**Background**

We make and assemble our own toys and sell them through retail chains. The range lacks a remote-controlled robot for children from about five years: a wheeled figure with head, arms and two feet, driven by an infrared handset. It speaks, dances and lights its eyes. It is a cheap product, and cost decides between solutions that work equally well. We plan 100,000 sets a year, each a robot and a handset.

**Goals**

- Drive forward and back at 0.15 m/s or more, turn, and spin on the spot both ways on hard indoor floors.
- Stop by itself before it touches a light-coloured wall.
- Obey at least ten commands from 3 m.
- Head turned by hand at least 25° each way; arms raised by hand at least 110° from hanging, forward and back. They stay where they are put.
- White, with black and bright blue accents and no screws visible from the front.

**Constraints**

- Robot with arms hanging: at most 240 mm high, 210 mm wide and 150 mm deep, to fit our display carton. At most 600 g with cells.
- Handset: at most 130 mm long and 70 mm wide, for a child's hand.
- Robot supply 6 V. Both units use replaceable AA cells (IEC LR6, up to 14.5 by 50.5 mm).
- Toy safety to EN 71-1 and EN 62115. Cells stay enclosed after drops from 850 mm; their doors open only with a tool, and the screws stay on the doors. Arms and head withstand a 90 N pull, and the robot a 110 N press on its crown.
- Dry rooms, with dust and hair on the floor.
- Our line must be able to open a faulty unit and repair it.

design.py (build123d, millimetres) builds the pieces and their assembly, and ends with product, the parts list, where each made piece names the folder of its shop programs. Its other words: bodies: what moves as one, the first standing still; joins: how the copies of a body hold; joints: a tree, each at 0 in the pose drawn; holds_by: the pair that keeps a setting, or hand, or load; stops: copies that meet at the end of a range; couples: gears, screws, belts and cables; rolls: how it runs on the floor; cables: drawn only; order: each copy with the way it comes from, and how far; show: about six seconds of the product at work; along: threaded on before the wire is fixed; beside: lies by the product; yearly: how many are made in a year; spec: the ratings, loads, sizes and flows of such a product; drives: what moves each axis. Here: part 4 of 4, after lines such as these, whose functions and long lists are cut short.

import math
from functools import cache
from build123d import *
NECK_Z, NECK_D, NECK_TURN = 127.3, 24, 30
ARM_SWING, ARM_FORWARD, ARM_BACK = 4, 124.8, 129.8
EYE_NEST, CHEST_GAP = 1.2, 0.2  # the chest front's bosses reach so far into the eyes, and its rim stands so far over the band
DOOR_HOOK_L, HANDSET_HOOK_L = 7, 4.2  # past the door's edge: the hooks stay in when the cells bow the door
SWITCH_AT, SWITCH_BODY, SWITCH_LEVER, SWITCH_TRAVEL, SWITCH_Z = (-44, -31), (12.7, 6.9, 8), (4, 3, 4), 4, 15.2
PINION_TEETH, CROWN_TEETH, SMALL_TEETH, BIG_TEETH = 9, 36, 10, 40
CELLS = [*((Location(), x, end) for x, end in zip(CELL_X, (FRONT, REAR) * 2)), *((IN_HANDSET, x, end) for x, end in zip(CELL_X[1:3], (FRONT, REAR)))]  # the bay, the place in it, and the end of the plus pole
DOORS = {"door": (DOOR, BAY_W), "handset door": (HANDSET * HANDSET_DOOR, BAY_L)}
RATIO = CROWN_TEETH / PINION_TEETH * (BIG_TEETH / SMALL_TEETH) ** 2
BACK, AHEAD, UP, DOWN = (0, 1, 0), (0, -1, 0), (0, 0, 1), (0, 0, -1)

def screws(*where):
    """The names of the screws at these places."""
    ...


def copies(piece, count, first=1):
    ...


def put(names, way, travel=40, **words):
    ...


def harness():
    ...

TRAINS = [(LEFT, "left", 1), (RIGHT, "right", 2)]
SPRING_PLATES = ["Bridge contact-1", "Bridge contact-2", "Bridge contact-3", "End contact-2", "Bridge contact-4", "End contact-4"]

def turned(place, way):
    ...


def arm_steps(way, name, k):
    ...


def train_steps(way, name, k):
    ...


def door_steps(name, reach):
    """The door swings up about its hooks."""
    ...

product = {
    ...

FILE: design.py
    "stops": [
        *[{"joint": "neck", "at": at, "between": ["Helmet rear-1", "Chest back-1"]} for at in (NECK_TURN, -NECK_TURN)],
        *[{"joint": f"{name} shoulder", "at": at - ARM_SWING, "between": [f"{name.title()} arm {half}-1", f"Helmet {half}-1"]} for _, name, _ in TRAINS for at, half in ((ARM_FORWARD, "front"), (-ARM_BACK, "rear"))],
        *[{"joint": "power switch", "at": at, "between": ["Switch lever-1", "Switch body-1"]} for at in (0, SWITCH_TRAVEL)]],
    "couples": [couple for way, name, k in TRAINS for couple in (
        {"follows": f"{name} compound", "drive": f"{name} wheel", "ratio": -BIG_TEETH / SMALL_TEETH, "between": [f"Compound gear-{k}", f"Output gear-{k}"]},
        {"follows": f"{name} crown", "drive": f"{name} compound", "ratio": -BIG_TEETH / SMALL_TEETH, "between": [f"Crown gear-{k}", f"Compound gear-{k}"]},
        {"follows": f"{name} rotor", "drive": f"{name} crown", "ratio": way * CROWN_TEETH / PINION_TEETH, "between": [f"Pinion-{k}", f"Crown gear-{k}"]})],
    # The motor gives 0.7 mN m at 0.25 A, and 2.2 at the driver's limit of 0.6 A; three stages pass on 70% and 60% of that. The tyres slip at 0.02 N m, which takes 0.19 A.
    # On 5 V from cells under load it runs at 8000 rpm: 125 rpm and 0.21 m/s at the wheel
    "drives": [{"joint": f"{name} wheel", "by": [f"Motor-{k}", f"Motor shaft-{k}"], "rated": round(0.0007 * RATIO * 0.7, 3), "peak": round(0.0022 * RATIO * 0.6, 3), "speed": 8000 * 6 / RATIO} for _, name, k in TRAINS],
    "rolls": {"along": AHEAD, "wheels": [["left wheel", "Tyre-1"], ["right wheel", "Tyre-2"], ["idler", "Idler-1"]]},
    # 6 V, 1.5 A at most: four AA cells, end contacts, red and black leads to the switch board (a 1.5 A resettable fuse, then the slide switch, which cuts all power), supply plug of the main board.
    #   Each motor (0.25 A rated): one bridge of the DRV8833, which limits it to 0.6 A, shorts it for 0.3 s to brake and then lets it coast; yellow and blue leads; 100 nF across its tags.
    #   The controller reads each bridge's shunt, and switches a jammed wheel off. A suppressor diode holds the rail under 9 V when the toy is pushed along.
    # 3.3 V, 0.25 A: low-dropout regulator on the main board, for controller, sound memory, speaker and eyes.
    #   Speaker: a MOSFET and 6.8 ohm, two white leads. Eye LEDs (9 mA each) and infrared receiver: controller pins, five leads through the neck's peg.
    #   Obstacle stop: two infrared LEDs on the main board (0.8 mA each, from controller pins) send 38 kHz bursts through the chest's windows; the controller brakes when the receiver sees their echo, 0.2 to 0.4 m from a wall.
    # 3 V, 0.1 A in bursts, in the handset: two AA cells, end contacts soldered in its board, controller, twelve keys, and the emitter behind a transistor.
    # The six leads from the base lie in a loop in the waist, so that the chassis comes out while they are plugged. The speaker's leads are 130 long, and are plugged with the back lying beside the chest.
    "cables": harness(),
    "order": [
        {"group": "eye board", "steps": [{"put": ["Eye board-1"]}, put([*copies("Eye LED", 2), "Infrared receiver-1"], AHEAD, 10), put("Five-pole socket-2", BACK, 10)]},
        {"group": "neck", "steps": [{"put": ["Peg-1"]}, put("Friction ring-1", UP, 15)]},
        {"group": "head", "steps": [{"put": ["Helmet front-1"]}, put("Visor-1", BACK, 50), put("Eye baffle-1", BACK), put("@eye board", BACK), put(screws("eyes"), BACK), put("Five-pole plug-2", BACK, 25),
                                    put(copies("Ear", 2), BACK, 25), put("@neck", BACK, 25), put("Helmet rear-1", BACK, 35), put(screws("helmet"), BACK, 60)]},
        *[step for train in TRAINS for step in arm_steps(*train)],
        {"group": "main board", "steps": [{"put": ["Main board-1"]}, put([*copies("Two-pole socket", 4), "Five-pole socket-1"], BACK, 10), put(copies("Obstacle LED", 2), AHEAD, 10)]},
        {"group": "front", "steps": [{"put": ["Chest front-1"]}, put(["Left window-1", "Right window-1"], BACK, 55), put(screws("windows"), BACK), put("@main board", BACK), put(screws("main board"), BACK)]},
        {"group": "back", "steps": [{"put": ["Chest back-1"]}, put("Speaker-1", AHEAD), put("Speaker clamp-1", AHEAD), put(screws("speaker"), AHEAD)]},
        {"group": "lap", "steps": [{"put": ["Base front-1"]}, put("Apron-1", UP, 30), put(screws("apron"), DOWN, 45), put("Waist front-1", BACK, 50)]},
        {"group": "heel", "steps": [{"put": ["Base rear-1"]}, put("Waist rear-1", AHEAD)]},
        *[step for train in TRAINS for step in train_steps(*train)],
        {"group": "gear case", "steps": [{"put": ["Gear case rear-1"]}, put("@left train", AHEAD, 25), put("@right train", AHEAD, 25), put("Gear case front-1", AHEAD, 25), put(screws("gear case"), BACK, 30),
                                         put("@left motor", AHEAD, 30), put("@right motor", AHEAD, 30), put("Motor clamp-1", AHEAD, 10), put(screws("motor clamp"), AHEAD, 15), put(copies("Motor capacitor", 2), AHEAD, 10)]},
        *[{"group": f"contact {k + 1}", "steps": [{"put": [plate]}, put(f"Cell spring-{k + 1}", turned(bay, (0, end, 0)), 10)]} for k, (plate, (bay, _, end)) in enumerate(zip(SPRING_PLATES, CELLS))],
        {"group": "switch board", "steps": [{"put": ["Switch board-1"]}, put(["Switch body-1", "Switch lever-1"], DOWN, 10)]},
        {"group": "idler", "steps": [{"put": ["Idler-1"]}, put("Idler pin-1", (1, 0, 0), 20)]},
        {"group": "chassis", "steps": [{"put": ["Chassis-1"]}, *[put(f"@contact {k + 1}", DOWN, 30) for k in range(4)], put("End contact-1", DOWN, 30), put("@idler", UP, 30), put("Idler cap-1", UP, 30), put(screws("idler cap"), UP, 30),
                                       put("@switch board", UP, 30), put(screws("switch board"), UP, 30), put("@gear case", UP, 45), put(screws("case lugs"), UP, 35)]},
        *[{"group": name, "steps": [{"put": [door]}, put(f"Retaining washer-{k + 1}", UP, 10)]} for k, (name, door) in enumerate(zip(DOORS, ("Battery door-1", "Handset door-1")))],
        {"group": "handset board", "steps": [{"put": ["Handset board-1"]}, put("Emitter-1", DOWN, 10)]},
        {"group": "handset top", "steps": [{"put": ["Handset top-1"]}, put("Keypad-1", DOWN, 20)]},
        {"group": "handset", "steps": [{"put": ["Handset bottom-1"]}, put("@contact 5", DOWN, 30), put("@contact 6", DOWN, 30), put("End contact-3", DOWN, 30), put("@handset board", UP, 15), put(screws("handset board"), UP, 15),
                                       put("@handset top", UP, 20), put(screws("handset"), DOWN, 30), put(copies("Cell", 2, 5), DOWN, 25), *door_steps("handset door", HANDSET_HOOK_L)]},
        # The base is finished first: it holds the waist by its hooks, and its six leads stand up out of it. The chest is then built on the waist's eyes
        {"put": ["@lap"]}, put("@heel", BACK, 60), put("@chassis", DOWN, 60), put(screws("chassis"), DOWN),
        {"put": ["@front"], "path": [[0, -EYE_NEST - 0.2, 0], [0, -50, 25]]}, put("@head", BACK, 90), put("@left arm", BACK, 70), put("@right arm", BACK, 70),
        put([*copies("Two-pole plug", 4), "Five-pole plug-1"], BACK, 30), put("@back", BACK, 50), put(screws("chest", "waist"), BACK, 60),
        put(copies("Cell", 4), DOWN, 25), *door_steps("door", DOOR_HOOK_L), put("@handset", UP, 30)],
    "beside": ["Handset bottom-1", "Handset top-1", "Keypad-1", "Handset board-1", "Emitter-1", "Handset door-1", "Retaining washer-2", "Bridge contact-4", *copies("End contact", 2, 3),
               *copies("Cell spring", 2, 5), *copies("Cell", 2, 5), *screws("handset", "handset board", "handset door")],
    "show": [
        {"light": True, "move": {"roll": 90}, "seconds": 1.2},
        {"move": {"left shoulder": 60, "right shoulder": -46, "neck": -25}, "seconds": 1.2},
        {"move": {"roll": 0, "left shoulder": -46, "right shoulder": 60, "neck": 25}, "seconds": 1.6},
        {"move": {"roll": 60, "left shoulder": 100, "right shoulder": 100, "neck": 0}, "seconds": 1.2},
        {"move": {"roll": 0, "left shoulder": 0, "right shoulder": 0}, "seconds": 1}],
    "spec": {"size": [None, 130, 210], "grams": 470, "volts": 6},
}
